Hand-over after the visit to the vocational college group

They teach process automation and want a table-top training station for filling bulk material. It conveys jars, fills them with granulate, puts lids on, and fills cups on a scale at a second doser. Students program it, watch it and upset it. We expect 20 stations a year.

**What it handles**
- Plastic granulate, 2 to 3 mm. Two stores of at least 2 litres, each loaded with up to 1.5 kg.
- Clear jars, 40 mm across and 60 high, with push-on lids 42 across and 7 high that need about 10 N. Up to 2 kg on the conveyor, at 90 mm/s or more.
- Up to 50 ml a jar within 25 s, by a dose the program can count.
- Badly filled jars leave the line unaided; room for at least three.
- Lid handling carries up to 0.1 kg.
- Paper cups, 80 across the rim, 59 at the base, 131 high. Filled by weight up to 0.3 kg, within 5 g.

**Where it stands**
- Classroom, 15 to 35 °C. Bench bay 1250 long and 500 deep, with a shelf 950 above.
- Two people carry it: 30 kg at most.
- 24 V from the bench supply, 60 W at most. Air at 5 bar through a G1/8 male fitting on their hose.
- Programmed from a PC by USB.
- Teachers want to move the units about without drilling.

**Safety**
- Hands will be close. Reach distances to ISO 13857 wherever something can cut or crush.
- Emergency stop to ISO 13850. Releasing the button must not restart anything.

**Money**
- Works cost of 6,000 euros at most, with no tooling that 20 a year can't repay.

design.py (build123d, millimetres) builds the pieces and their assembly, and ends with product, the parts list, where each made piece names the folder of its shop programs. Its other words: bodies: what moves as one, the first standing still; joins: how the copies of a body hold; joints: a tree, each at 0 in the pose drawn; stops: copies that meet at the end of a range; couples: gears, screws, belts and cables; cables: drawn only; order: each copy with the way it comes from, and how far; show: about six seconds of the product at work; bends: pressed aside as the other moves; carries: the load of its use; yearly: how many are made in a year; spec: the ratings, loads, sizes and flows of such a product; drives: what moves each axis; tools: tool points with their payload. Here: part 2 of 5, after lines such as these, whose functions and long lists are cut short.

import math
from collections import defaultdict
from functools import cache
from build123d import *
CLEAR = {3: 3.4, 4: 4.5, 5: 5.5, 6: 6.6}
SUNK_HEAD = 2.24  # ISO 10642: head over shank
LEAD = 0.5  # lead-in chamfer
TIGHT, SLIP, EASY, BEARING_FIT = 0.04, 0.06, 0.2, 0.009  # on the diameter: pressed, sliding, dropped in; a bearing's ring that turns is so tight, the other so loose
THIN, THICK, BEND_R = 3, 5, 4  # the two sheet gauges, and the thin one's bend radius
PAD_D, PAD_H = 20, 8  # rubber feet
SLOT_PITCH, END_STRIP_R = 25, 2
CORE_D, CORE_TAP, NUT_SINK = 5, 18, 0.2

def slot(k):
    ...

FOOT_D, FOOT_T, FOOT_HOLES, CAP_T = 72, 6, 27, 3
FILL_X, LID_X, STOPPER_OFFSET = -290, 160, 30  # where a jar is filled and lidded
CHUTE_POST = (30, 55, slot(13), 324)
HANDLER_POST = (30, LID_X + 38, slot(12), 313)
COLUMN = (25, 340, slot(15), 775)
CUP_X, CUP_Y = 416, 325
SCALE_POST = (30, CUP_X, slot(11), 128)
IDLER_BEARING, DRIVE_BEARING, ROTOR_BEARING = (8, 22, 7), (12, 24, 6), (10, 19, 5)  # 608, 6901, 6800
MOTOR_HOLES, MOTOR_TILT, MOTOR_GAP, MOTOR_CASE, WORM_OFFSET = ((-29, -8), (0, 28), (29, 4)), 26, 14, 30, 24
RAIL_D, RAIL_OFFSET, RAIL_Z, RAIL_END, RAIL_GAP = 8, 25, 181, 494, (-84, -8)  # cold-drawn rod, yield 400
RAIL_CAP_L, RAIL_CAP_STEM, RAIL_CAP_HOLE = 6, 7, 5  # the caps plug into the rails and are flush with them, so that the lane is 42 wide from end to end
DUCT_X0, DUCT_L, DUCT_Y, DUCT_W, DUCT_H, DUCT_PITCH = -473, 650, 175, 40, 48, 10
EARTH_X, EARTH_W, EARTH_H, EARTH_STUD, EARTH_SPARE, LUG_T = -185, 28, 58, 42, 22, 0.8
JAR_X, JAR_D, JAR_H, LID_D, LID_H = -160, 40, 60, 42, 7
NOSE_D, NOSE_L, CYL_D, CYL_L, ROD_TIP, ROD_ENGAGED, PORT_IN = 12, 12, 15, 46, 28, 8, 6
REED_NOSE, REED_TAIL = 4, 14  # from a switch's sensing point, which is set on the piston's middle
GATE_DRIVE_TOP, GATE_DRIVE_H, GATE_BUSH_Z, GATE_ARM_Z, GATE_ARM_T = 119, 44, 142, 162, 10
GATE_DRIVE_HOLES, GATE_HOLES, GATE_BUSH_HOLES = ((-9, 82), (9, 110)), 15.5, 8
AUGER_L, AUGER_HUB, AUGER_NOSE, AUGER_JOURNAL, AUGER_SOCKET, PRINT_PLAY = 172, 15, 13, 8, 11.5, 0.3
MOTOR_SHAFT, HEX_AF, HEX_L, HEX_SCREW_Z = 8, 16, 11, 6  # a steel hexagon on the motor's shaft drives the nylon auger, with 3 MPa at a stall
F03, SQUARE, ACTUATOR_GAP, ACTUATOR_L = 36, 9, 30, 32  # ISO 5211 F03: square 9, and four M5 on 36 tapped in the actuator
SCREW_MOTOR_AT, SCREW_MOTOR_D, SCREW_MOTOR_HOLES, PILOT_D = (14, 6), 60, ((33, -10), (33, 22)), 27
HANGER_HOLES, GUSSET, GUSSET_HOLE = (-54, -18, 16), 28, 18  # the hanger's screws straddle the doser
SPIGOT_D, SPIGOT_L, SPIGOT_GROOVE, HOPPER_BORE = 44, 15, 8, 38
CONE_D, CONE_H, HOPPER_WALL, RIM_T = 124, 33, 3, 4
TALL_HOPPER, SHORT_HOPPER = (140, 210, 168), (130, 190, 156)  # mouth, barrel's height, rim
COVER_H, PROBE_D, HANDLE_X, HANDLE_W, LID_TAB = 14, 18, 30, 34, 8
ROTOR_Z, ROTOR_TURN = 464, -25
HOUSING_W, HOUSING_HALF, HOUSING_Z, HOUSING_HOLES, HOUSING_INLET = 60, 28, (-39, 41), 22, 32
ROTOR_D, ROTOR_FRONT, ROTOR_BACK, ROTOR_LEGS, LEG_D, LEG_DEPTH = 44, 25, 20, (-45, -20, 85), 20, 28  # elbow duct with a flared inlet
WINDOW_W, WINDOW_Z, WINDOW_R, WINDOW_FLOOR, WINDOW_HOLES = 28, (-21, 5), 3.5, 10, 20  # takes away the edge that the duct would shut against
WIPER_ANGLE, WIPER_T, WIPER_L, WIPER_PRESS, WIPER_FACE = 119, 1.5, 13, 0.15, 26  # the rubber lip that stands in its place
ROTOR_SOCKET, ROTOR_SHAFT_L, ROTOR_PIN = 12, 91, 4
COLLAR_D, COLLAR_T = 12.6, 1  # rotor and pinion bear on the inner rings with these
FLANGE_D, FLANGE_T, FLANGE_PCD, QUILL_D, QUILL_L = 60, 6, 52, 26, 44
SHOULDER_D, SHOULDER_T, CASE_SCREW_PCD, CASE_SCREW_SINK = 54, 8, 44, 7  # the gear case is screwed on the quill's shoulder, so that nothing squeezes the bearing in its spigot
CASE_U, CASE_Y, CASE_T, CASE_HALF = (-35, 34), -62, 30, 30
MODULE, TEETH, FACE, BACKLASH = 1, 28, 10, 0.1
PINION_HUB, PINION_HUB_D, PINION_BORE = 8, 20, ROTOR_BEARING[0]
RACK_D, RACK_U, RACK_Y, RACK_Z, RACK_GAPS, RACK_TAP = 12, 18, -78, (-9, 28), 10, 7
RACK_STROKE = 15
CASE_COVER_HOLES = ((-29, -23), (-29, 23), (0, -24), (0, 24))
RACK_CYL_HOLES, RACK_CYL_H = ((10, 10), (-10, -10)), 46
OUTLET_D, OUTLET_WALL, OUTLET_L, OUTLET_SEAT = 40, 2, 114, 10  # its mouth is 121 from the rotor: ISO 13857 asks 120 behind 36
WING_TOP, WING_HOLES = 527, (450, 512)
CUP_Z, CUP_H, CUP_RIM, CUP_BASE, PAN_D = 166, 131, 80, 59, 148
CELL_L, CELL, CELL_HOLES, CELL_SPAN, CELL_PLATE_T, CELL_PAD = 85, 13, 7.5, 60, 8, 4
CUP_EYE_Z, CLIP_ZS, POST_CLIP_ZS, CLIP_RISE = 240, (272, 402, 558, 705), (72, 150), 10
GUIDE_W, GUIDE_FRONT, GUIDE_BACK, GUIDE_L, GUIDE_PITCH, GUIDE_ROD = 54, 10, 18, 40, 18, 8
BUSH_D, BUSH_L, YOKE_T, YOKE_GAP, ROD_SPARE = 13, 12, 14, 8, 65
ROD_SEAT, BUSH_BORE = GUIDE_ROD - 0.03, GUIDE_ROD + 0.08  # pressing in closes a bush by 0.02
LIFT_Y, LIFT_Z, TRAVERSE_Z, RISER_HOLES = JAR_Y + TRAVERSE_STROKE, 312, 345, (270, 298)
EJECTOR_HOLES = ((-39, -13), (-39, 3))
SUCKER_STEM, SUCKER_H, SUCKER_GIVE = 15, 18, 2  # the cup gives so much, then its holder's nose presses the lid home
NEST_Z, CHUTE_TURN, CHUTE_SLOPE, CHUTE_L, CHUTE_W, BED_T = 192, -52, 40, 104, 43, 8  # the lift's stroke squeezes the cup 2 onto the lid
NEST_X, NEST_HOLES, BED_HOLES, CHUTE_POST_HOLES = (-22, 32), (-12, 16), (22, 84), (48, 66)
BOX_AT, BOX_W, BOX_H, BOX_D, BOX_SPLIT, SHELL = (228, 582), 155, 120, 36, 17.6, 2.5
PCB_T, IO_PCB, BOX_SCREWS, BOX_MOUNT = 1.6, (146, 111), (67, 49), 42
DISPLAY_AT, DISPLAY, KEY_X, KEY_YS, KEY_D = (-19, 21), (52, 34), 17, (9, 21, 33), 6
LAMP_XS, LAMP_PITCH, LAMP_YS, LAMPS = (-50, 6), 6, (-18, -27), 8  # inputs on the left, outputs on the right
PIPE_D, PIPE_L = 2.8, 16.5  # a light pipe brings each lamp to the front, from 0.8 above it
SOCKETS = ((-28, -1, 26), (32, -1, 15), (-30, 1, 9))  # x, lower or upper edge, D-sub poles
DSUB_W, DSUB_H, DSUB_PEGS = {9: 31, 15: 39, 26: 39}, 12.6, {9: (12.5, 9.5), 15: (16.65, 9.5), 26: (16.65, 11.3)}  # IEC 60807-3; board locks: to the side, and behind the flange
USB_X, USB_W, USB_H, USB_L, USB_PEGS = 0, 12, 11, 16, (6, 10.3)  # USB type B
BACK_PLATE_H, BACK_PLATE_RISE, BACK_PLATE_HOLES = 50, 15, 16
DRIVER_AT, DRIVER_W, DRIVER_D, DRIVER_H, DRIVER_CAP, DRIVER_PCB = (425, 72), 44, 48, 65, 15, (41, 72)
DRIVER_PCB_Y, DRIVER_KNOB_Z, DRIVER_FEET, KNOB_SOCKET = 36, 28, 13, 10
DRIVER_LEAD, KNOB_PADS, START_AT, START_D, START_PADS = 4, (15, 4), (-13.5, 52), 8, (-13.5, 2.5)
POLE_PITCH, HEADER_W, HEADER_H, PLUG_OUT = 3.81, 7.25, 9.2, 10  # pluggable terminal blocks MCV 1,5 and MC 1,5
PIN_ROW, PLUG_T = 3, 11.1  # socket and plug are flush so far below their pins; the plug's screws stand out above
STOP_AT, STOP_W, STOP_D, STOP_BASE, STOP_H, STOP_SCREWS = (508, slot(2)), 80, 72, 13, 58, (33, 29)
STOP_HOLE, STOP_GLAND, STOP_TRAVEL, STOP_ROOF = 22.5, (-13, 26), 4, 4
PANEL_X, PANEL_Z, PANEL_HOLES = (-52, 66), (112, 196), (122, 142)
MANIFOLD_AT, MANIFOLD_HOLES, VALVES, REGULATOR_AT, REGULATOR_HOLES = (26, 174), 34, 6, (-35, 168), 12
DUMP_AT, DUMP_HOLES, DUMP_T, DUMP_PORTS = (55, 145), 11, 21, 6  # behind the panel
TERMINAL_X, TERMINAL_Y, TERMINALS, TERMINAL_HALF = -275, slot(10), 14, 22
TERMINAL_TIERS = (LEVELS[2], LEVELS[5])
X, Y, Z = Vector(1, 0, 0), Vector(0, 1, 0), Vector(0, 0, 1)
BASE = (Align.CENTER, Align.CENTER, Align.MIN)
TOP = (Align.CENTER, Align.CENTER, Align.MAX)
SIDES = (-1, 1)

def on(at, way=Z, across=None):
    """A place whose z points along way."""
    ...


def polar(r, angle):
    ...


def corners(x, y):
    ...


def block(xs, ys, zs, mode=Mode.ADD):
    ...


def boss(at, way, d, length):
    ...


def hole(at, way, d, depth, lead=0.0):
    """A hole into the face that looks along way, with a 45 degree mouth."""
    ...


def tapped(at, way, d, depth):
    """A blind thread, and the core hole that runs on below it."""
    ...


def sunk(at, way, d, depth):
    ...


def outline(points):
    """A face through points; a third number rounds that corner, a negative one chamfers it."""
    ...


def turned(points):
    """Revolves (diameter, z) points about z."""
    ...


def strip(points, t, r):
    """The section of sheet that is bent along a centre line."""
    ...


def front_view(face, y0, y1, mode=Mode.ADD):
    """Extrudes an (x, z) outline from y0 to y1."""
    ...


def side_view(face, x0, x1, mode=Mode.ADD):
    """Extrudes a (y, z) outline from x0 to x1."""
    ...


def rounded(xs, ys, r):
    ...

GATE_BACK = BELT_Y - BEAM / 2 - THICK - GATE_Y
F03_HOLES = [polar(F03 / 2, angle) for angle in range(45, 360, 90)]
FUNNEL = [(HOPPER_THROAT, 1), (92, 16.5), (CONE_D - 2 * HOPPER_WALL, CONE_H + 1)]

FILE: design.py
def make_hopper_cover():
    mouth, _, d = SHORT_HOPPER
    lip, half = mouth - 2 * HOPPER_WALL - 1, HANDLE_W / 2
    with BuildSketch() as handle:
        add(outline([(-half, -2), (half, -2), (half, 32, half - 1), (-half, 32, half - 1)]))
        add(outline([(5 - half, 6, 2), (half - 5, 6, 2), (half - 5, 27, half - 6), (5 - half, 27, half - 6)]), mode=Mode.SUBTRACT)
    with BuildPart() as part:
        turned([(PROBE_D + 0.5, COVER_H - 4), (lip - 18, COVER_H - 4), (lip - 6, 2), (lip - 6, -4), (lip, -4, -1), (lip, 0), (d - 6, 0), (d - 6, 3), (lip + 4, 4), (lip - 12, COVER_H), (PROBE_D + 0.5, COVER_H)])
        front_view(Pos(HANDLE_X, COVER_H) * handle.face(), 19, 23)
        extrude(rounded((lip / 2 + 4, d / 2 + LID_TAB), (-20, 20), 9), 2.5)
    return part.part


def granulate(level):
    with BuildPart() as part:
        turned([(0, FUNNEL[0][1]), *FUNNEL, (FUNNEL[-1][0], level), (0, level + 4)])
    return part.part


# ======== Rotor doser; the origin is the rotor's centre, and the drive is toward -y

FLANGE_HOLES = [polar(FLANGE_PCD / 2, angle) for angle in range(45, 360, 90)]
WINDOW_MID = sum(WINDOW_Z) / 2


def make_rotor_housing():
    half, (low, high) = HOUSING_W / 2, HOUSING_Z
    with BuildPart() as part:
        front_view(rounded((-half, half), HOUSING_Z, 2), -HOUSING_HALF, HOUSING_HALF)
        hole((0, -HOUSING_HALF, 0), -Y, ROTOR_D, HOUSING_HALF + ROTOR_BACK + 1, LEAD)
        hole((0, 0, high), Z, HOUSING_INLET, high)
        hole((0, 0, high), Z, SPIGOT_D, SPIGOT_L, LEAD)
        hole((0, 0, low), -Z, OUTLET_D - 2 * OUTLET_WALL, -low)
        hole((0, 0, low), -Z, OUTLET_D + EASY, OUTLET_SEAT, LEAD)
        hole((half, 0, high - SPIGOT_GROOVE), X, 5, half)
        hole((half, 0, low + OUTLET_SEAT / 2), X, 5, half)
        side_view(rounded((-WINDOW_W / 2, WINDOW_W / 2), WINDOW_Z, WINDOW_R), WINDOW_FLOOR, half, Mode.SUBTRACT)
        for side in SIDES:
            tapped((half, side * WINDOW_HOLES, WINDOW_MID), X, 3, 6)
        for x, z in FLANGE_HOLES:
            tapped((x, -HOUSING_HALF, z), -Y, 4, 8)
        for x, z in corners(HOUSING_HOLES, HOUSING_HOLES):
            tapped((x, HOUSING_HALF, z), Y, 5, 10)
    return part.part


WIPER_W = WINDOW_W - PRINT_PLAY
WIPER = Rot(0, WIPER_ANGLE - 90, 0) * Pos((ROTOR_D - 0.3) / 2 - WIPER_PRESS, 0, -WIPER_T / 2)


def make_wiper():
    """x runs outward from its lip."""
    with BuildPart() as part:
        block((0, WIPER_L), (-WIPER_W / 2, WIPER_W / 2), (0, WIPER_T))
    return part.part


def make_wiper_holder():
    """Shuts the housing's window, and stays more than a grain away from the rotor."""
    face, (low, high), half = HOUSING_W / 2, WINDOW_Z, WINDOW_W / 2 - PRINT_PLAY
    with BuildPart() as part:
        side_view(rounded((-WINDOW_HOLES - 5, WINDOW_HOLES + 5), (low - 3, high + 3), 3), face, face + THIN)
        side_view(rounded((-half, half), (low + PRINT_PLAY, high - PRINT_PLAY), WINDOW_R), WIPER_FACE, face)
        with Locations(WIPER * Pos(WIPER_L / 2, 0, WIPER_T / 2)):
            Box(WIPER_L, WINDOW_W, WIPER_T + 0.1, mode=Mode.SUBTRACT)
        for side in SIDES:
            hole((face + THIN, side * WINDOW_HOLES, WINDOW_MID), X, CLEAR[3], THIN)
    return part.part


def make_rotor():
    """z points to the drive, y up; the duct's legs are given by their angle from the top.
    The inlet, two legs wide, is always open to the hopper by 20. The outlet leg lies above the wiper at rest, and points 56 degrees down when tipped."""
    d, collar = ROTOR_D - 0.3, ROTOR_FRONT + COLLAR_T
    with BuildPart() as part:
        turned([(0, -ROTOR_BACK), (d, -ROTOR_BACK, -LEAD), (d, ROTOR_FRONT, -LEAD), (COLLAR_D, ROTOR_FRONT), (COLLAR_D, collar), (ROTOR_BEARING[0], collar, -LEAD),
                (ROTOR_BEARING[0], ROTOR_FRONT - ROTOR_SOCKET), (0, ROTOR_FRONT - ROTOR_SOCKET)])
        for angle in ROTOR_LEGS:
            way = Vector(polar(1, 90 - angle))
            hole(way * d / 2, way, LEG_D, LEG_DEPTH)
        hole((d / 2, 0, ROTOR_FRONT - ROTOR_SOCKET / 2), X, ROTOR_PIN, d)
    return part.part


SHAFT_Y = ROTOR_SOCKET - ROTOR_FRONT
PINION_Z = SHAFT_Y - RACK_Y - FACE / 2


def make_rotor_shaft():
    d, end = ROTOR_BEARING[0] - BEARING_FIT, PINION_Z + FACE + PINION_HUB
    with BuildPart() as part:
        turned([(0, 0), (d, 0, -LEAD), (d, end, -LEAD), (6, end), (6, ROTOR_SHAFT_L, -LEAD), (0, ROTOR_SHAFT_L)])
        hole((d / 2, 0, ROTOR_SOCKET / 2), X, ROTOR_PIN - 0.02, d)
        block((-d, 1 - ROTOR_BEARING[0] / 2), (-d, d), (end - PINION_HUB, end), Mode.SUBTRACT)
    return part.part


CASE_SCREWS = [polar(CASE_SCREW_PCD / 2, angle) for angle in (110, 290)]
SHOULDER_Z = -CASE_Y - HOUSING_HALF


def make_quill():
    _, seat, width = ROTOR_BEARING
    spigot, d, bore, seat = ROTOR_D - SLIP, QUILL_D - SLIP, seat - 3, seat - BEARING_FIT
    with BuildPart() as part:
        turned([(seat, -2, -0.3), (spigot, -2, -LEAD), (spigot, 0), (FLANGE_D, 0), (FLANGE_D, FLANGE_T), (QUILL_D, FLANGE_T), (QUILL_D, SHOULDER_Z - SHOULDER_T),
                (SHOULDER_D, SHOULDER_Z - SHOULDER_T), (SHOULDER_D, SHOULDER_Z, -LEAD), (d, SHOULDER_Z), (d, QUILL_L, -LEAD), (seat, QUILL_L, -0.3),
                (seat, QUILL_L - width), (bore, QUILL_L - width), (bore, width - 2), (seat, width - 2)])
        for x, y in FLANGE_HOLES:
            hole((x, y, FLANGE_T), Z, CLEAR[4], FLANGE_T)
        for x, y in CASE_SCREWS:
            hole((x, y, SHOULDER_Z), Z, 4, SHOULDER_T)
    return part.part


CASE_FRONT, QUILL_END = CASE_Y - CASE_T, -HOUSING_HALF - QUILL_L
HUB_SCREW_Y = RACK_Y - FACE / 2 - PINION_HUB / 2


def make_gear_case():
    with BuildPart() as part:
        front_view(rounded(CASE_U, (-CASE_HALF, CASE_HALF), 2), CASE_FRONT, CASE_Y)
        hole((0, CASE_FRONT, 0), -Y, MODULE * (TEETH + 3), QUILL_END - CASE_FRONT, LEAD)
        hole((0, CASE_Y, 0), Y, QUILL_D, CASE_T, LEAD)
        hole((RACK_U, RACK_Y, CASE_HALF), Z, RACK_D, 2 * CASE_HALF, LEAD)
        hole((CASE_U[0], HUB_SCREW_Y, 0), -X, 5.5, -CASE_U[0])  # the key reaches the pinion's screw here
        for x, z in CASE_SCREWS:
            hole((x, CASE_FRONT, z), -Y, CLEAR[4], CASE_T)
            hole((x, CASE_FRONT, z), -Y, 7.5, CASE_SCREW_SINK)
        for x, z in CASE_COVER_HOLES:
            tapped((x, CASE_FRONT, z), -Y, 3, 7)
        for x, y in RACK_CYL_HOLES:
            tapped((RACK_U + x, RACK_Y + y, CASE_HALF), Z, 4, 8)
    return part.part


def make_gear_cover():
    with BuildPart() as part:
        extrude(rounded((CASE_U[0], 18), (-CASE_HALF, CASE_HALF), 3), THIN)
        hole((0, 0, THIN), Z, 7, THIN)
        for x, y in CASE_COVER_HOLES:
            hole((x, y, THIN), Z, CLEAR[3], THIN)
    return part.part


def gear_outline():
    """Involute teeth of 20 degrees, with a tooth on +x."""
    pitch = MODULE * TEETH / 2
    base, tip, root = pitch * math.cos(math.radians(20)), pitch + MODULE, pitch - 1.25 * MODULE

    def half_tooth(r):
        involute = lambda angle: math.tan(angle) - angle
        return math.degrees((math.pi * MODULE / 2 - BACKLASH) / (2 * pitch) + involute(math.radians(20)) - involute(math.acos(min(base / r, 1))))

    with BuildSketch() as sketch:
        with BuildLine():
            for k in range(TEETH):
                angle = 360 * k / TEETH
                rise, fall = ([polar(r, angle + side * half_tooth(r)) for r in (root, pitch, tip)] for side in SIDES)
                ThreePointArc(*rise)
                Line(rise[2], fall[2])
                ThreePointArc(*fall[::-1])
                Line(fall[0], polar(root, angle + 360 / TEETH - half_tooth(root)))
        make_face()
    return sketch.face()


def make_pinion():
    with BuildPart() as part:
        extrude(gear_outline(), FACE, dir=Z)
        boss((0, 0, FACE), Z, PINION_HUB_D, PINION_HUB)
        boss((0, 0, 0), -Z, COLLAR_D, COLLAR_T)
        hole((0, 0, -COLLAR_T), -Z, PINION_BORE, COLLAR_T + FACE + PINION_HUB, LEAD)
        hole((-10, 0, FACE + PINION_HUB / 2), -X, 4, 10)
    return part.part


RACK_LINE = MODULE * TEETH / 2 - RACK_U
RACK_FIRST = -2


def make_rack():
    """Round, with its teeth toward -x and a gap at z = 0."""
    d, (low, high), step, lean = RACK_D - SLIP, RACK_Z, math.pi * MODULE, math.tan(math.radians(20))
    gap = [(RACK_LINE + x, side * (step / 4 - x * lean)) for side, depths in ((-1, (-2, 1.25)), (1, (1.25, -2))) for x in depths]
    with BuildPart() as part:
        turned([(0, low), (d, low, -LEAD), (d, high, -LEAD), (0, high)])
        block((-d, RACK_LINE - MODULE), (-d, d), RACK_Z, Mode.SUBTRACT)
        for k in range(RACK_FIRST, RACK_FIRST + RACK_GAPS):
            front_view(Pos(0, k * step) * outline(gap), -d, d, Mode.SUBTRACT)
        tapped((0, 0, high), Z, 4, RACK_TAP)
    return part.part


def make_pointer():
    with BuildPart() as part:
        with BuildSketch():
            SlotOverall(19, 10)
        extrude(amount=7)
        hole((0, 0, 0), -Z, 6.1, 7, 0.3)
        hole((9.5, 0, 3.5), X, 3, 9.5)
    return part.part


def make_outlet_tube():
    with BuildPart() as part:
        turned([(OUTLET_D - 2 * OUTLET_WALL, 0), (OUTLET_D, 0), (OUTLET_D, OUTLET_L), (OUTLET_D - 2 * OUTLET_WALL, OUTLET_L)])
    return part.part


ROTOR = Pos(CUP_X, CUP_Y, ROTOR_Z) * Rot(0, 0, ROTOR_TURN)
COLUMN_FRONT = COLUMN[2] - COLUMN[0] / 2
WING = Pos(COLUMN[1], COLUMN_FRONT, ROTOR_Z)


def make_doser_wing():
    """Its origin lies on the column's front face, level with the rotor."""
    place, left = WING.inverse() * ROTOR, -COLUMN[0] / 2
    end, along, back = (place * Pos(HOUSING_W / 2, HOUSING_HALF + THICK / 2, 0)).position, Vector(polar(1, ROTOR_TURN)), Vector(polar(1, ROTOR_TURN + 90))
    knee, top = end + along * ((-THICK / 2 - end.Y) / along.Y), WING_TOP - ROTOR_Z
    with BuildPart() as part:
        extrude(Pos(0, 0, -CASE_HALF) * strip([(left, knee.Y), (knee.X, knee.Y), (end.X, end.Y)], THICK, 8), top + CASE_HALF)
        front_view(outline([(-left, top), (knee.X - 6, CASE_HALF), (200, CASE_HALF), (200, top)]), -100, 10, Mode.SUBTRACT)
        for z in WING_HOLES:
            hole((0, -THICK, z - ROTOR_Z), -Y, CLEAR[4], THICK)
        for x, z in corners(HOUSING_HOLES, HOUSING_HOLES):
            hole((place * Pos(x, HOUSING_HALF + THICK, z)).position, back, CLEAR[5], THICK)
    return part.part


# ======== Scale

CELL_FOOT = CUP_Y - CELL_SPAN - SCALE_POST[2]


def make_cell_plate():
    with BuildPart() as part:
        extrude(rounded((-15, 15), (CELL_FOOT - 14, CELL_FOOT + CELL_SPAN + 10), 3), CELL_PLATE_T + CELL_PAD)
        block((-15, 15), (CELL_FOOT + 12.5, 100), (CELL_PLATE_T, 20), Mode.SUBTRACT)
        sunk((0, 0, CELL_PLATE_T), Z, 6, CELL_PLATE_T)
        hole((0, CELL_FOOT + CELL_SPAN, CELL_PLATE_T), Z, 5, CELL_PLATE_T)
        for side in SIDES:
            hole((0, CELL_FOOT + side * CELL_HOLES, CELL_PLATE_T + CELL_PAD), Z, 4, CELL_PLATE_T + CELL_PAD)
    return part.part


CELL_Z = SCALE_POST[3] + CELL_PLATE_T + CELL_PAD
PAN_HUB_H = CUP_Z - THIN - CELL_Z - CELL


def make_pan_hub():
    with BuildPart() as part:
        turned([(0, 0), (28, 0, -LEAD), (28, PAN_HUB_H, -LEAD), (0, PAN_HUB_H)])
        for side in SIDES:
            hole((0, side * CELL_HOLES, PAN_HUB_H), Z, CLEAR[3], PAN_HUB_H)
    return part.part


def make_pan():
    with BuildPart() as part:
        Cylinder(PAN_D / 2, THIN, align=BASE)
        for side in SIDES:
            sunk((0, side * CELL_HOLES, THIN), Z, 3, THIN)
    return part.part


def make_cup_eye_tab():
    """The sensor is at the origin, the column along +x."""
    reach = COLUMN[2] - CUP_Y
    with BuildPart() as part:
        extrude(rounded((-13, reach + 12), (-16, 16), 4), THIN)
        hole((0, 0, THIN), Z, 12.5, THIN)
        for side in SIDES:
            hole((reach, side * 8, THIN), Z, CLEAR[4], THIN)
    return part.part


# ======== Lid handler; each slide extends along its -z

def make_guide_block():
    with BuildPart() as part:
        extrude(rounded((-GUIDE_W / 2, GUIDE_W / 2), (-GUIDE_FRONT, GUIDE_BACK), 2), GUIDE_L)
        hole((0, 0, 0), -Z, NOSE_D, GUIDE_L)
        hole((0, 0, GUIDE_L), Z, CYL_D + 1, GUIDE_L - NOSE_L, LEAD)
        hole((0, -GUIDE_FRONT, NOSE_L + PORT_IN), -Y, 11, GUIDE_FRONT)
        hole((0, (CYL_D + 1) / 2, GUIDE_L), Z, 10, GUIDE_L - NOSE_L - 2 * PORT_IN)  # room for the far reed switch
        for side in SIDES:
            hole((side * GUIDE_PITCH, 0, GUIDE_L), Z, BUSH_D, GUIDE_L, LEAD)
            hole((side * GUIDE_PITCH, 0, 0), -Z, BUSH_D, 1, LEAD)
            tapped((side * GUIDE_PITCH, GUIDE_BACK, GUIDE_L / 2), Y, 4, 8.2)
    return part.part


def make_guide_bush():
    d = BUSH_D + TIGHT
    with BuildPart() as part:
        turned([(BUSH_BORE, 0, -0.3), (d + 3, 0), (d + 3, 1), (d, 1), (d, BUSH_L, -LEAD), (BUSH_BORE, BUSH_L, -0.3)])
    return part.part


def yoke_holes():
    hole((0, 0, 0), Z, 4, YOKE_T)
    for side in SIDES:
        hole((side * GUIDE_PITCH, 0, 0), Z, ROD_SEAT, YOKE_T, LEAD)


def make_lift_yoke():
    with BuildPart() as part:
        extrude(rounded((-GUIDE_W / 2 + 2, GUIDE_W / 2 - 2), (-8, 8), 7), -YOKE_T)
        yoke_holes()
    return part.part


CARRIAGE_DROP = LIFT_Z + GUIDE_L / 2 - TRAVERSE_Z


def make_traverse_yoke():
    """x is up, y to the right; the lift is screwed on its -z face."""
    half = GUIDE_W / 2
    with BuildPart() as part:
        extrude(outline([(-half + 2, -49, 3), (10, -49, 3), (10, -10, 6), (half, -10, 3), (half, 25, 3), (-half + 2, 25, 3)]), -YOKE_T)
        yoke_holes()
        for side in SIDES:
            hole((CARRIAGE_DROP, side * GUIDE_PITCH, 0), Z, CLEAR[4], YOKE_T)
            hole((CARRIAGE_DROP, side * GUIDE_PITCH, 0), Z, 8, THICK)
        for y, x in EJECTOR_HOLES:
            hole((x, y, 0), Z, 3, YOKE_T)
    return part.part


TRAVERSE_Y = LIFT_Y + GUIDE_BACK + YOKE_T + YOKE_GAP


def make_riser():
    """x runs along the traverse from its block's front; y is the height over the floor."""
    with BuildPart() as part:
        extrude(rounded((0, GUIDE_L), (RISER_HOLES[0] - 10, TRAVERSE_Z + GUIDE_W / 2), 3), THICK)
        for z in RISER_HOLES:
            hole((HANDLER_POST[2] - TRAVERSE_Y, z, THICK), Z, CLEAR[5], THICK)
        for side in SIDES:
            hole((GUIDE_L / 2, TRAVERSE_Z + side * GUIDE_PITCH, THICK), Z, CLEAR[4], THICK)
    return part.part


# ======== Lid chute; the origin is the middle of the nest's floor, and the lids slide toward +x

CHUTE = Pos(LID_X, LIFT_Y, NEST_Z) * Rot(0, 0, CHUTE_TURN)
RAMP = Pos(NEST_X[0], 0, 0) * Rot(0, CHUTE_SLOPE, 0)


def on_ramp(up, over):
    p = (RAMP * Pos(-up, 0, over)).position
    return p.X, p.Z


CHEEK_SCREWS = [*[(x, -BED_T / 2) for x in NEST_HOLES], *[on_ramp(up, -BED_T / 2) for up in BED_HOLES]]


def make_chute_bed():
    with BuildPart() as part:
        block((-CHUTE_L, 0), (-CHUTE_W / 2, CHUTE_W / 2), (-BED_T, 0))
        for up in BED_HOLES:
            for side in SIDES:
                tapped((-up, side * CHUTE_W / 2, -BED_T / 2), Y * side, 3, 9)
    return part.part


def make_lid_nest():
    with BuildPart() as part:
        block(NEST_X, (-CHUTE_W / 2, CHUTE_W / 2), (-BED_T, 8))
        block((NEST_X[0], LID_D / 2), (-CHUTE_W / 2, CHUTE_W / 2), (0, 8), Mode.SUBTRACT)
        hole((NEST_X[1], 0, 3.5), X, 5, NEST_X[1] - LID_D / 2)
        for x in NEST_HOLES:
            for side in SIDES:
                tapped((x, side * CHUTE_W / 2, -BED_T / 2), Y * side, 3, 9)
    return part.part


def cheek_edges():
    """The lower and the upper edge of a chute cheek, each from the nest up to the top."""
    knee = math.tan(math.radians(CHUTE_SLOPE / 2))
    return [[(NEST_X[1], over, 2), (NEST_X[0] + over * knee, over, 6), on_ramp(CHUTE_L, over)] for over in (-BED_T - 1, 4)]


def make_far_cheek():
    lower, upper = cheek_edges()
    with BuildPart() as part:
        extrude(outline(lower + upper[::-1]), THIN)
        for x, y in CHEEK_SCREWS:
            hole((x, y, THIN), Z, CLEAR[3], THIN)
    return part.part


CHUTE_FACE = CHUTE_POST[1] + CHUTE_POST[0] / 2


def make_near_cheek():
    """Its upper end is bent to lie on the post."""
    lower, upper = cheek_edges()
    y, low, high = -(CHUTE_W + THICK) / 2, CHUTE_POST_HOLES[0] - 8, CHUTE_POST_HOLES[1] + 8
    end = (CHUTE.inverse() * Pos(CHUTE_FACE + THICK / 2, CHUTE_POST[2] + 13, NEST_Z)).position
    along, out = Vector(polar(1, 90 - CHUTE_TURN)), Vector(polar(1, -CHUTE_TURN))
    knee, rise = end + along * ((y - end.Y) / along.Y), math.tan(math.radians(CHUTE_SLOPE))
    with BuildPart() as part:
        extrude(Pos(0, 0, -20) * strip([(NEST_X[1], y), (knee.X, y), (end.X, end.Y)], THICK, 8), 120)
        shape = [*lower[:2], (lower[1][0] - (low - lower[1][1]) / rise, low, 4), (-200, low), (-200, high), (upper[1][0] - (high - upper[1][1]) / rise, high), *upper[1::-1]]
        front_view(outline(shape), -100, 100, Mode.INTERSECT)
        for x, z in CHEEK_SCREWS:
            hole((x, y - THICK / 2, z), -Y, CLEAR[3], THICK)
        for z in CHUTE_POST_HOLES:
            hole(end - along * 13 + out * THICK / 2 + Z * z, out, CLEAR[5], THICK)
    return part.part


# ======== Interface box; z points out of its front, y up

PCB_Z = BOX_SPLIT - PCB_T
PCB_POSTS = ((KEY_X + 9, KEY_YS[1]), (2, -44), (-30, 38), (-52, -40), (56, -40))
LAMP_SPOTS = [(x + k * LAMP_PITCH, y) for x in LAMP_XS for y in LAMP_YS for k in range(LAMPS)]


def shell_plan(w, h, inset=0.0, r=6):
    return rounded((inset - w / 2, w / 2 - inset), (inset - h / 2, h / 2 - inset), r - inset)


def make_box_tray():
    with BuildPart() as part:
        extrude(shell_plan(BOX_W, BOX_H), BOX_SPLIT)
        extrude(Pos(0, 0, SHELL) * shell_plan(BOX_W, BOX_H, SHELL), BOX_SPLIT, mode=Mode.SUBTRACT)
        for x, y in corners(*BOX_SCREWS):
            boss((x, y, 0), Z, 7.4, PCB_Z)
            boss((x, y, 0), Z, 11, 12)
            hole((x, y, 0), -Z, CLEAR[3], PCB_Z)
            hole((x, y, 0), -Z, 7, 9)
        for x, y in PCB_POSTS:
            boss((x, y, 0), Z, 4, PCB_Z)
        for side in SIDES:
            boss((side * BOX_MOUNT, BACK_PLATE_RISE, 0), Z, 10, 14)
            hole((side * BOX_MOUNT, BACK_PLATE_RISE, 0), -Z, 3.3, 12.5)
    return part.part


def make_box_front():
    with BuildPart() as part:
        extrude(Pos(0, 0, BOX_SPLIT) * shell_plan(BOX_W, BOX_H), BOX_D - BOX_SPLIT)
        fillet(part.edges().group_by(Axis.Z)[-1], 2)
        extrude(shell_plan(BOX_W, BOX_H, SHELL), BOX_D - SHELL, mode=Mode.SUBTRACT)
        for x, y in corners(*BOX_SCREWS):
            boss((x, y, BOX_SPLIT), Z, 7.4, BOX_D - BOX_SPLIT - 1)
            hole((x, y, BOX_SPLIT), -Z, 2.3, 10)
        extrude(Pos(*DISPLAY_AT, BOX_D) * shell_plan(*DISPLAY, r=1), -SHELL, mode=Mode.SUBTRACT)
        for y in KEY_YS:
            hole((KEY_X, y, BOX_D), Z, KEY_D + 1, SHELL)
        for x, y in LAMP_SPOTS:
            hole((x, y, BOX_D), Z, PIPE_D + PRINT_PLAY, SHELL)
        for x, edge, poles in SOCKETS:
            half = DSUB_W[poles] / 2 + 0.5
            block((x - half, x + half), (edge * (BOX_H / 2 - SHELL - 1), edge * BOX_H), (0, BOX_SPLIT + DSUB_H + 0.5), Mode.SUBTRACT)
        block((USB_X - USB_W / 2 - 0.5, USB_X + USB_W / 2 + 0.5), (BOX_H / 2 - SHELL - 1, BOX_H), (0, BOX_SPLIT + USB_H + 0.5), Mode.SUBTRACT)
    return part.part


def make_interface_board():
    with BuildPart() as part:
        extrude(shell_plan(*IO_PCB, r=3), PCB_T)
        for x, y in corners(*BOX_SCREWS):
            hole((x, y, PCB_T), Z, 3.2, PCB_T)
        for x, edge, poles in SOCKETS:
            reach, back = DSUB_PEGS[poles]
            for side in SIDES:
                hole((x + side * reach, edge * (BOX_H / 2 - back), PCB_T), Z, 3.2, PCB_T)
        for side in SIDES:
            hole((USB_X + side * USB_PEGS[0], BOX_H / 2 - USB_PEGS[1], PCB_T), Z, 2.3, PCB_T)
    return part.part


def make_back_plate():
    reach = COLUMN[1] - BOX_AT[0]
    with BuildPart() as part:
        extrude(rounded((-BOX_MOUNT - 12, reach + COLUMN[0] / 2), (-BACK_PLATE_H / 2, BACK_PLATE_H / 2), 4), THICK)
        for side in SIDES:
            hole((side * BOX_MOUNT, 0, THICK), Z, CLEAR[4], THICK)
            hole((reach, side * BACK_PLATE_HOLES, THICK), Z, CLEAR[4], THICK)
    return part.part


# ======== Motor controller; the origin is the middle of its lower front edge

DRIVER_SCREWS = [(side * (DRIVER_W / 2 - 4.5), 20) for side in SIDES] + [(0, 4.5)]
DRIVER_PORTS = {"belt": (-9, 12, 2), "screw": (9, 12, 2), "stop": (-9, 27, 4), "supply": (10, 27, 3), "signal": (0, 42, 5)}  # x, z and poles; plugged from outside through the rear wall
DRIVER_PCB_Z = SHELL + DRIVER_PCB[1] / 2


def header_length(poles):
    return poles * POLE_PITCH + 1.4


def make_driver_case():
    half = DRIVER_W / 2
    with BuildPart() as part:
        extrude(rounded((-half, half), (0, DRIVER_D), 3), DRIVER_H)
        extrude(rounded((-half, half), (-20, 6), 3), THICK)
        extrude(Pos(0, 0, SHELL) * rounded((SHELL + 0.5 - half, half - SHELL - 0.5), (SHELL, DRIVER_D - SHELL), 1), DRIVER_H, mode=Mode.SUBTRACT)
        block((-DRIVER_PCB[0] / 2 - 0.2, DRIVER_PCB[0] / 2 + 0.2), (DRIVER_PCB_Y - PCB_T - 0.2, DRIVER_PCB_Y + 0.2), (SHELL, DRIVER_H), Mode.SUBTRACT)
        for x, y in DRIVER_SCREWS:
            boss((x, y, DRIVER_H - 14), Z, 7.4, 14)
            hole((x, y, DRIVER_H), Z, 2.3, 11)
        for side in SIDES:
            hole((side * DRIVER_FEET, slot(2) - DRIVER_AT[1], THICK), Z, CLEAR[5], THICK)
        hole((0, 0, DRIVER_KNOB_Z), -Y, 7.5, SHELL)
        hole((START_AT[0], 0, START_AT[1]), -Y, START_D, SHELL)
        for x, z, poles in DRIVER_PORTS.values():
            front_view(Pos(x, z - PIN_ROW + PLUG_T / 2) * shell_plan(header_length(poles) + 0.6, PLUG_T + 1.4, r=0.5), DRIVER_D - SHELL, DRIVER_D, Mode.SUBTRACT)
    return part.part


def make_driver_cap():
    """Its underside is z = 0."""
    half, over = DRIVER_W / 2, DRIVER_PCB[1] + SHELL + 0.2 - DRIVER_H
    with BuildPart() as part:
        extrude(rounded((-half - 2, half + 2), (-2, DRIVER_D + 2), 4), DRIVER_CAP)
        chamfer(part.edges().group_by(Axis.Z)[-1], 1.5)
        block((1 - half, half - 1), (DRIVER_PCB_Y - 10, DRIVER_D - SHELL), (0, DRIVER_CAP - SHELL), Mode.SUBTRACT)
        block((-11, 11), (12, DRIVER_PCB_Y), (0, DRIVER_CAP - SHELL), Mode.SUBTRACT)
        for side in SIDES:  # these ribs hold the board down
            block((side * (half - 5), side * half), (DRIVER_PCB_Y - 4, DRIVER_PCB_Y + 4), (over, DRIVER_CAP - 1))
        for x, y in DRIVER_SCREWS:
            hole((x, y, DRIVER_CAP), Z, CLEAR[3], DRIVER_CAP)
            hole((x, y, DRIVER_CAP), Z, 6.5, DRIVER_CAP - 4)
    return part.part


def make_driver_board():
    with BuildPart() as part:
        extrude(shell_plan(*DRIVER_PCB, r=1), PCB_T)
    return part.part


def make_speed_knob():
    with BuildPart() as part:
        turned([(0, KNOB_SOCKET), (6.1, KNOB_SOCKET), (6.1, 0, -0.3), (28, 0), (28, 2), (21, 3), (19, 13, -1), (0, 13)])
        hole((0, 11, 6), Y, 3, 11)
    return part.part


# ======== Stop box

STOP_FEET = ((-16, -SLOT_PITCH), (16, SLOT_PITCH))


def make_stop_base():
    with BuildPart() as part:
        extrude(shell_plan(STOP_W, STOP_D), STOP_BASE)
        extrude(Pos(0, 0, THIN) * shell_plan(STOP_W, STOP_D, SHELL), STOP_BASE, mode=Mode.SUBTRACT)
        for x, y in corners(*STOP_SCREWS):
            boss((x, y, 0), Z, 11, STOP_BASE)
            hole((x, y, STOP_BASE), Z, 2.3, 11)
        for x, y in STOP_FEET:
            hole((x, y, THIN), Z, CLEAR[5], THIN)
    return part.part


def make_stop_cover():
    y, z = STOP_GLAND
    with BuildPart() as part:
        extrude(Pos(0, 0, STOP_BASE) * shell_plan(STOP_W, STOP_D), STOP_H - STOP_BASE)
        fillet(part.edges().group_by(Axis.Z)[-1], 3)
        extrude(shell_plan(STOP_W, STOP_D, SHELL), STOP_H - STOP_ROOF, mode=Mode.SUBTRACT)
        for u, v in corners(*STOP_SCREWS):
            boss((u, v, STOP_BASE), Z, 11, STOP_H - STOP_BASE - 2)
            hole((u, v, STOP_H), Z, CLEAR[3], STOP_H)
            hole((u, v, STOP_H), Z, 7, STOP_H - STOP_BASE - 4)
        hole((-STOP_W / 2, y, z), -X, 16.5, SHELL)
        hole((0, 0, STOP_H), Z, STOP_HOLE, STOP_ROOF)  # IEC 60947-5-1 mounting hole
    return part.part


def make_air_panel():
    """x from the hopper post; y is the height over the floor."""
    with BuildPart() as part:
        extrude(rounded(PANEL_X, PANEL_Z, 4), THICK)
        for z in PANEL_HOLES:
            hole((0, z, THICK), Z, CLEAR[4], THICK)
        for (x, z), reach in ((MANIFOLD_AT, MANIFOLD_HOLES), (REGULATOR_AT, REGULATOR_HOLES)):
            for side in SIDES:
                hole((x + side * reach, z, THICK), Z, 4, THICK)
        for side in SIDES:
            hole((DUMP_AT[0], DUMP_AT[1] + side * DUMP_HOLES, THICK), Z, 4, THICK)
    return part.part


# ======== Standard parts

def hexagon(across, z0, z1):
    extrude(outline([polar(across / math.sqrt(3), angle) for angle in range(0, 360, 60)]).moved(Pos(0, 0, z0)), z1 - z0)


def hex_socket(across, top, depth):
    extrude(outline([polar(across / math.sqrt(3), angle) for angle in range(0, 360, 60)]).moved(Pos(0, 0, top)), -depth, mode=Mode.SUBTRACT)


def cap_screw(d, length):
    head, key = {3: (5.5, 2.5), 4: (7, 3), 5: (8.5, 4)}[d]
    with BuildPart() as part:
        turned([(0, -length), (d, -length, -0.12 * d), (d, 0), (head, 0), (head, d, -0.1 * d), (0, d)])
        hex_socket(key, d, 0.55 * d)
    return part.part


def sunk_screw(d, length):
    with BuildPart() as part:
        turned([(0, -length), (d, -length, -0.1 * d), (d, (1 - SUNK_HEAD) * d / 2), (SUNK_HEAD * d, 0), (0, 0)])
        hex_socket({3: 2, 4: 2.5, 6: 4}[d], 0, 0.44 * d)
    return part.part


def hex_screw(d, length):
    across, head = {4: (7, 2.8)}[d]
    with BuildPart() as part:
        turned([(0, -length), (d, -length, -0.12 * d), (d, 0), (0, 0)])
        hexagon(across, 0, head)
    return part.part


def set_screw(d, length):
    with BuildPart() as part:
        turned([(0, -length), (d, -length, -0.12 * d), (d, 0), (0, 0)])
        hex_socket(d / 2, 0, 2)
    return part.part


def tapping_screw(d, length):
    with BuildPart() as part:
        turned([(0, -length), (0.2 * d, -length), (d, 0.8 * d - length), (d, 0), (1.9 * d, 0), (1.9 * d, 0.8 * d, 0.35 * d), (0, 0.8 * d)])
        block((-0.5 * d, 0.5 * d), (-0.1 * d, 0.1 * d), (0.4 * d, d), Mode.SUBTRACT)
        block((-0.1 * d, 0.1 * d), (-0.5 * d, 0.5 * d), (0.4 * d, d), Mode.SUBTRACT)
    return part.part


def nut(d, across, height):
    with BuildPart() as part:
        hexagon(across, 0, height)
        hole((0, 0, height), Z, d, height)
    return part.part


def pin(d, length):
    with BuildPart() as part:
        turned([(0, 0), (d, 0, -0.1 * d), (d, length, -0.1 * d), (0, length)])
    return part.part


def slot_nut(kind):
    """The profile's face is z = 0, and the slot runs along x. A sprung ball keeps it where it is pushed to."""
    mouth, lip, width, straight, depth, d = kind
    half, low = width / 2 - 0.2, depth - 0.7
    with BuildPart() as part:
        flank = [(mouth / 2 - 0.1, -NUT_SINK), (mouth / 2 - 0.1, -lip), (half, -lip), (half, 0.1 - straight), (half - low + straight - 0.1, -low)]
        side_view(outline(flank + [(-y, z) for y, z in flank[::-1]]), -d - 1, d + 1)
        hole((0, 0, 0), Z, d, depth)
        with Locations((d / 2 + 1.5, 0, 1.2 - depth)):
            Sphere(1.2)
    return part.part

def cable_clip(kind):
    mouth, lip = kind[:2]
    flank = [(8, CLIP_RISE + 8, 6), (8, 0), (mouth / 2 - 0.1, 0), (mouth / 2 - 0.1, -lip), (4.2, -lip), (4.2, -lip - 1.6)]
    with BuildPart() as part:
        side_view(outline(flank + [(-p[0], *p[1:]) for p in flank[::-1]]), -4, 4)
        hole((4, 0, CLIP_RISE), X, 13, 8)
    return part.part


def post_cap(size):
    with BuildPart() as part:
        extrude(shell_plan(size, size, r=1.5), CAP_T)
        boss((0, 0, 0), -Z, CORE_D + 0.09, 6)
    return part.part


def ring(bore, d, length):
    with BuildPart() as part:
        turned([(bore, 0), (d, 0), (d, length), (bore, length)])
    return part.part


def inner_ring(d, outside, width):
    return ring(d, d + 0.32 * (outside - d), width)


def outer_ring(d, outside, width):
    return ring(d + 0.32 * (outside - d) + 0.5, outside, width)


def make_rail_cap():
    with BuildPart() as part:
        turned([(0, -RAIL_CAP_STEM), (RAIL_CAP_HOLE + 0.09, -RAIL_CAP_STEM, -LEAD), (RAIL_CAP_HOLE + 0.09, 0), (RAIL_D, 0), (RAIL_D, RAIL_CAP_L, 3), (0, RAIL_CAP_L)])
    return part.part


def make_rubber_foot():
    with BuildPart() as part:
        Cone(0.42 * PAD_D, PAD_D / 2, PAD_H, align=TOP)
    return part.part


def make_gusset():
    """Its corner runs along y; the legs lie along +x and +z."""
    with BuildPart() as part:
        front_view(outline([(0, 0), (GUSSET, 0), (GUSSET, THIN), (THIN, GUSSET), (0, GUSSET)]), -9, 9)
        block((THIN, GUSSET), (-6.5, 6.5), (THIN, GUSSET), Mode.SUBTRACT)
        hole((GUSSET_HOLE, 0, THIN), Z, CLEAR[4], THIN)
        hole((THIN, 0, GUSSET_HOLE), X, CLEAR[4], THIN)
    return part.part


def make_hand_knob():
    with BuildPart() as part:
        turned([(0, -20), (5, -20, -LEAD), (5, 0), (11, 0), (11, 24), (18, 32), (24, 33), (24, 40, 2), (0, 40)])
        for angle in range(0, 360, 60):
            hole((*polar(14, angle), 40), Z, 7, 10)
    return part.part


def make_gland():
    with BuildPart() as part:
        turned([(7, -8), (16, -8), (16, 0), (15.2, 0), (15.2, 5.5), (21.2, 5.5), (21.2, 19), (15.2, 25), (7, 25)])
        hexagon(19, 0, 3.5)
        hole((0, 0, 25), Z, 7, 33)
    return part.part


LUG_DROP = EARTH_STUD - TERMINAL_TIERS[1]


def make_cable_lug():
    with BuildPart() as part:
        extrude(rounded((-4.5, 4.5), (-LUG_DROP - 2, 4.5), 3), LUG_T)
        boss((0, -LUG_DROP, 0), Z, 3.6, 9)
        hole((0, 0, LUG_T), Z, 5.3, LUG_T)
    return part.part


DUCT_GAPS = [DUCT_PITCH * k + 8 for k in range(DUCT_L // DUCT_PITCH)]
DUCT_SCREWS = (40, DUCT_L / 2, DUCT_L - 40)


def make_duct():
    half = DUCT_W / 2
    flank = [(half, 0), (half, DUCT_H - 6), (half - 1.8, DUCT_H - 4.5), (half - 1.8, DUCT_H - 2), (half - 1.2, DUCT_H - 2), (half - 1.2, DUCT_H), (half - 3, DUCT_H), (half - 3, DUCT_H - 5), (half - 1.5, DUCT_H - 6.5), (half - 1.5, THIN)]
    with BuildPart() as part:
        side_view(outline(flank + [(-y, z) for y, z in flank[::-1]]), 0, DUCT_L)
        with Locations(*[(x, 0, 11) for x in DUCT_GAPS]):
            Box(5, DUCT_W, DUCT_H - 17, align=BASE, mode=Mode.SUBTRACT)
        for x in DUCT_SCREWS:
            hole((x, slot(7) - DUCT_Y - half, THIN), Z, CLEAR[5], THIN)
    return part.part


def make_duct_cover():
    half = DUCT_W / 2
    flank = [(half, 1.2), (half, -3.5), (half - 1.2, -3.5), (half - 1.7, -2.4), (half - 1.7, -2), (half - 1.2, -2), (half - 1.2, 0)]
    with BuildPart() as part:
        side_view(outline(flank + [(-y, z) for y, z in flank[::-1]]), 0, DUCT_L)
    return part.part


TERMINAL_L = TERMINALS * DUCT_PITCH


def make_terminal_strip():
    with BuildPart() as part:
        block((-19, TERMINAL_L + 7), (-12, 12), (0, THIN))
        side_view(outline([(-TERMINAL_HALF, 0), (TERMINAL_HALF, 0), (TERMINAL_HALF, 42), (10, 48), (-10, 48), (-TERMINAL_HALF, 42)]), -5, TERMINAL_L - 5)
        with Locations(*[on((k * DUCT_PITCH, side * TERMINAL_HALF, z), Y * side) for k in range(TERMINALS) for z in TERMINAL_TIERS for side in SIDES]):
            Cylinder(3.2, 3, align=TOP, mode=Mode.SUBTRACT)
        with Locations(*[(k * DUCT_PITCH, y, 48) for k in range(TERMINALS) for y in (-5, 5)]):
            Cylinder(2, 4, align=TOP, mode=Mode.SUBTRACT)
        for x in (-12, TERMINAL_L + 2):
            hole((x, 0, THIN), Z, CLEAR[5], THIN)
    return part.part


def make_fuse_plug():
    with BuildPart() as part:
        side_view(rounded((-13, 13), (0, 16), 2), -4, 4)
        for side in SIDES:
            boss((0, side * 5, 0), -Z, 4 + TIGHT, 3.5)
    return part.part


# ======== Motors

WORM = Rot(0, -MOTOR_TILT, 0) * Pos(0, -32, -WORM_OFFSET)
WORM_WAY = Vector(polar(1, MOTOR_TILT)[0], 0, polar(1, MOTOR_TILT)[1])
CAN_D, CAN_FROM, CAN_TO = 50, 58, 126


def along_worm(s):
    return (WORM * Pos(s, 0, 0)).position


def make_belt_gearbox():
    """The output axis meets the drive cheek at the origin."""
    front = -MOTOR_GAP - MOTOR_CASE
    with BuildPart() as part:
        front_view(outline([(-37, -18, 6), (-18, -31, 6), (43, -2, 4), (40, 22, 6), (30, 37, 6), (-37, 37, 8)]), front, -MOTOR_GAP)
        boss((0, front, 0), -Y, 42, 3)
        boss(along_worm(-24), WORM_WAY, 20, 75)
        boss(along_worm(CAN_FROM - 8), WORM_WAY, CAN_D + 2, 8)
        for x, z in MOTOR_HOLES:
            boss((x, 0, z), -Y, 11, MOTOR_GAP)
            hole((x, 0, z), Y, CLEAR[5], -front)
        hole((0, -MOTOR_GAP, 0), Y, 20.1, 20)
    return part.part


def make_belt_motor():
    with BuildPart() as part:
        turned([(0, 0), (CAN_D, 0), (CAN_D, CAN_TO - CAN_FROM, 5), (16, CAN_TO - CAN_FROM), (16, CAN_TO - CAN_FROM + 4, 1.5), (0, CAN_TO - CAN_FROM + 4)])
    return part.part


def make_belt_sleeve():
    with BuildPart() as part:
        turned([(DRIVE_BEARING[0], 1), (20, 1), (20, MOTOR_GAP + 20), (DRIVE_BEARING[0], MOTOR_GAP + 20)])
        hole((10, 0, 7), X, 4, 10)
    return part.part


def make_screw_motor():
    with BuildPart() as part:
        with Locations(SCREW_MOTOR_AT):
            Cylinder(SCREW_MOTOR_D / 2, 32, align=TOP)
            Cylinder(21, 92, align=TOP)
        boss((0, 0, 0), Z, PILOT_D - 0.1, 3)
        hole((0, 0, 3), Z, 8.1, 18)
        for x, y in SCREW_MOTOR_HOLES:
            hole((x, y, 0), Z, 4, 9)
    return part.part


def make_screw_motor_shaft():
    with BuildPart() as part:
        turned([(0, -15), (MOTOR_SHAFT - 0.02, -15), (MOTOR_SHAFT - 0.02, 14.5, -LEAD), (0, 14.5)])
        block((3, 5), (-4, 4), (5, 15), Mode.SUBTRACT)
    return part.part


# ======== Pneumatics

PISTON_L, BARREL_D = 10, 11.3


def cylinder_ports(stroke):
    return -PORT_IN, PORT_IN - CYL_L - stroke


def cylinder(stroke):
    """The shoulder is z = 0; the rod points along +z, and the ports along +x."""
    end, head = -CYL_L - stroke, 2 * PORT_IN
    with BuildPart() as part:
        turned([(0, end), (CYL_D, end, -1), (CYL_D, end + head), (BARREL_D, end + head), (BARREL_D, -head), (CYL_D, -head), (CYL_D, 0), (NOSE_D, 0), (NOSE_D, NOSE_L, -0.8),
                (4.1, NOSE_L), (4.1, -head), (10, -head), (10, -head - stroke - PISTON_L), (0, -head - stroke - PISTON_L)])
        for z in cylinder_ports(stroke):
            hole((CYL_D / 2, 0, z), X, 5, 4.5)
    return part.part


def piston(stroke):
    face = -2 * PORT_IN - stroke
    with BuildPart() as part:
        turned([(0, face - PISTON_L), (9.9, face - PISTON_L), (9.9, face), (4, face), (4, ROD_TIP, -0.4), (0, ROD_TIP)])
    return part.part


ELBOW_RISE, ELBOW_REACH = 10, 13


def make_throttle():
    with BuildPart() as part:
        turned([(0, -3.5), (5, -3.5), (5, 0), (7, 0), (7, 4.5), (9.5, 4.5), (9.5, 15.5), (5, 15.5), (5, 19), (0, 19)])
        boss((0, 0, ELBOW_RISE), X, 8, ELBOW_REACH)
        hole((ELBOW_REACH, 0, ELBOW_RISE), X, 4, 7)
    return part.part


def make_pressure_elbow():
    with BuildPart() as part:
        add(make_throttle())
        boss((0, 0, 15), Z, 9.5, 10)
    return part.part


def make_push_in_fitting():
    with BuildPart() as part:
        turned([(0, -3.5), (5, -3.5), (5, 0), (10, 0), (10, 14), (8, 14), (8, 22), (4, 22), (4, 12), (0, 12)])
    return part.part


def make_exhaust_throttle():
    with BuildPart() as part:
        turned([(0, -3.5), (5, -3.5), (5, 0), (7, 0), (7, 10), (3, 10), (3, 13), (0, 13)])
        hexagon(8, 0, 3)
    return part.part


def make_reed_switch():
    with BuildPart() as part:
        Cylinder(BARREL_D / 2 + 1, 8)
        block((BARREL_D / 2, BARREL_D / 2 + 6), (-3, 3), (-REED_TAIL, REED_NOSE))
        Cylinder(BARREL_D / 2, 8, mode=Mode.SUBTRACT)
        block((-10, 0), (-BARREL_D / 2, BARREL_D / 2), (-4, 4), Mode.SUBTRACT)
    return part.part


GATE_PORTS = (-22, -36)


def make_gate_actuator():
    with BuildPart() as part:
        extrude(rounded((-15, 15), (-GATE_BACK, GATE_BACK), 3), -GATE_DRIVE_H)
        hole((0, 0, 0), Z, 6.1, 25)
        for x, z in GATE_DRIVE_HOLES:
            hole((x, -GATE_BACK, z - GATE_DRIVE_TOP), -Y, CLEAR[4], 2 * GATE_BACK)
            hole((x, -GATE_BACK, z - GATE_DRIVE_TOP), -Y, 7.6, 3)
        for z in GATE_PORTS:
            hole((15, -6, z), X, 5, 4.5)
        for side in SIDES:  # grooves for end switches
            block((side * 2, side * 4.5), (-GATE_BACK, 2 - GATE_BACK), (-GATE_DRIVE_H, 0), Mode.SUBTRACT)
    return part.part


def make_gate_actuator_shaft():
    with BuildPart() as part:
        turned([(0, -25), (6, -25), (6, 14, -LEAD), (0, 14)])
        block((-4, -2.5), (-3, 3), (3, 14), Mode.SUBTRACT)
    return part.part


FLAP_EXHAUSTS, RACK_EXHAUST = (-22, -11), (-34, 12, 6)


def make_valve_actuator():
    """Its flange is z = 0; y is up."""
    with BuildPart() as part:
        extrude(rounded((-29, 19), (-19, 46), 3), ACTUATOR_L)
        boss((-8, 30, 0), Z, 22, ACTUATOR_L + 2)
        hole((0, 0, 0), -Z, 20.1, 20)
        boss((-29, -6, 16), -X, 9, 8)
        for x in FLAP_EXHAUSTS:
            hole((x, -19, 16), -Y, 5, 4.5)
        for x, y in F03_HOLES:
            hole((x, y, 0), -Z, 5, 8)
    return part.part


def make_actuator_coil():
    with BuildPart() as part:
        extrude(Pos(0, 0, 6) * rounded((19, 34), (14, 38), 2), 22)
    return part.part


def make_coil_plug():
    with BuildPart() as part:
        extrude(Pos(0, 0, 7) * rounded((34, 47), (8, 33), 2), 20)
    return part.part


def make_actuator_hub():
    with BuildPart() as part:
        Cylinder(10, 20, align=BASE)
        Box(SQUARE, SQUARE, 11, align=BASE, mode=Mode.SUBTRACT)
    return part.part


RACK_PISTON = 10 + RACK_STROKE


def make_rack_cylinder():
    """Stands on the gear case, with its valve flanged on the left."""
    with BuildPart() as part:
        extrude(shell_plan(29, 29, r=2), RACK_CYL_H)
        extrude(rounded((-46, -13), (-9, 12), 1.5), RACK_CYL_H - 2)
        hole((0, 0, 0), -Z, 8.1, 10)
        hole((0, 0, 10), -Z, 16, RACK_STROKE + 8)
        hole((0, 0, RACK_CYL_H), Z, 5, 4.5)
        hole(RACK_EXHAUST, Y, 5, 4.5)
        for x, y in RACK_CYL_HOLES:
            hole((x, y, RACK_CYL_H), Z, CLEAR[4], RACK_CYL_H)
            hole((x, y, RACK_CYL_H), Z, 7.6, 2)
    return part.part


def make_rack_piston():
    end = RACK_Z[1] - CASE_HALF
    with BuildPart() as part:
        turned([(0, end - 5.5), (4, end - 5.5, -0.4), (4, end), (8, end), (8, RACK_PISTON), (15.9, RACK_PISTON), (15.9, RACK_PISTON + 8), (0, RACK_PISTON + 8)])
    return part.part


def make_cup_holder():
    nose = SUCKER_GIVE - SUCKER_STEM - SUCKER_H
    with BuildPart() as part:
        turned([(0, 5), (4, 5, -0.4), (4, 0), (12, 0), (12, -SUCKER_STEM), (6, -SUCKER_STEM), (6, nose, -LEAD), (3, nose), (3, -5), (0, -5)])
        hole((3, 0, nose + 3), X, 2, 6)
        boss((-4, 0, -7), -X, 8, 11)
        hole((-15, 0, -7), -X, 4, 15)
    return part.part


def make_suction_cup():
    low = -SUCKER_H
    with BuildPart() as part:
        turned([(6, 0), (12, 0), (12, -5), (23, -8.5), (15, -12), (26, low + 1), (26, low), (23, low), (11, -12), (18, -8.5), (6, -5.5)])
    return part.part


def make_ejector():
    with BuildPart() as part:
        extrude(rounded((-10, 9), (-15, 15), 2), 16)
        boss((0, 15, 8), Y, 8, 5)
        boss((0, -15, 8), -Y, 8, 5)
        for side in SIDES:
            hole((0, side * 8, 16), Z, CLEAR[3], 16)
    return part.part


VALVE_XS = [(k - (VALVES - 1) / 2) * DUCT_PITCH for k in range(VALVES)]
VALVE_PORTS, REGULATOR_OUTLET, EJECTOR_VALVE = (8, 18), 12.5, 3


def make_manifold():
    """Working ports below, supply on top; an elbow at the left end hands the supply on."""
    with BuildPart() as part:
        block((-38, 38), (-18, 18), (0, 8))
        block((-30, 30), (-18, 18), (7, 24))
        for x in VALVE_XS:
            block((x - 4.5, x + 4.5), (-14, 18), (24, 36))
        with Locations(*[on((x, -18, z), -Y) for k, x in enumerate(VALVE_XS) for z in VALVE_PORTS[:1 if k == EJECTOR_VALVE else 2]]):
            Cylinder(3.5, 4, align=BASE)
        boss((VALVE_XS[1], 18, VALVE_PORTS[0]), Y, 7, 4)
        boss((-30, 12, VALVE_PORTS[1]), -X, 6, 8)
        boss((-38, 8, VALVE_PORTS[1]), Y, 7, 14)
        for side in SIDES:
            hole((side * MANIFOLD_HOLES, 0, 8), Z, CLEAR[4], 8)
    return part.part
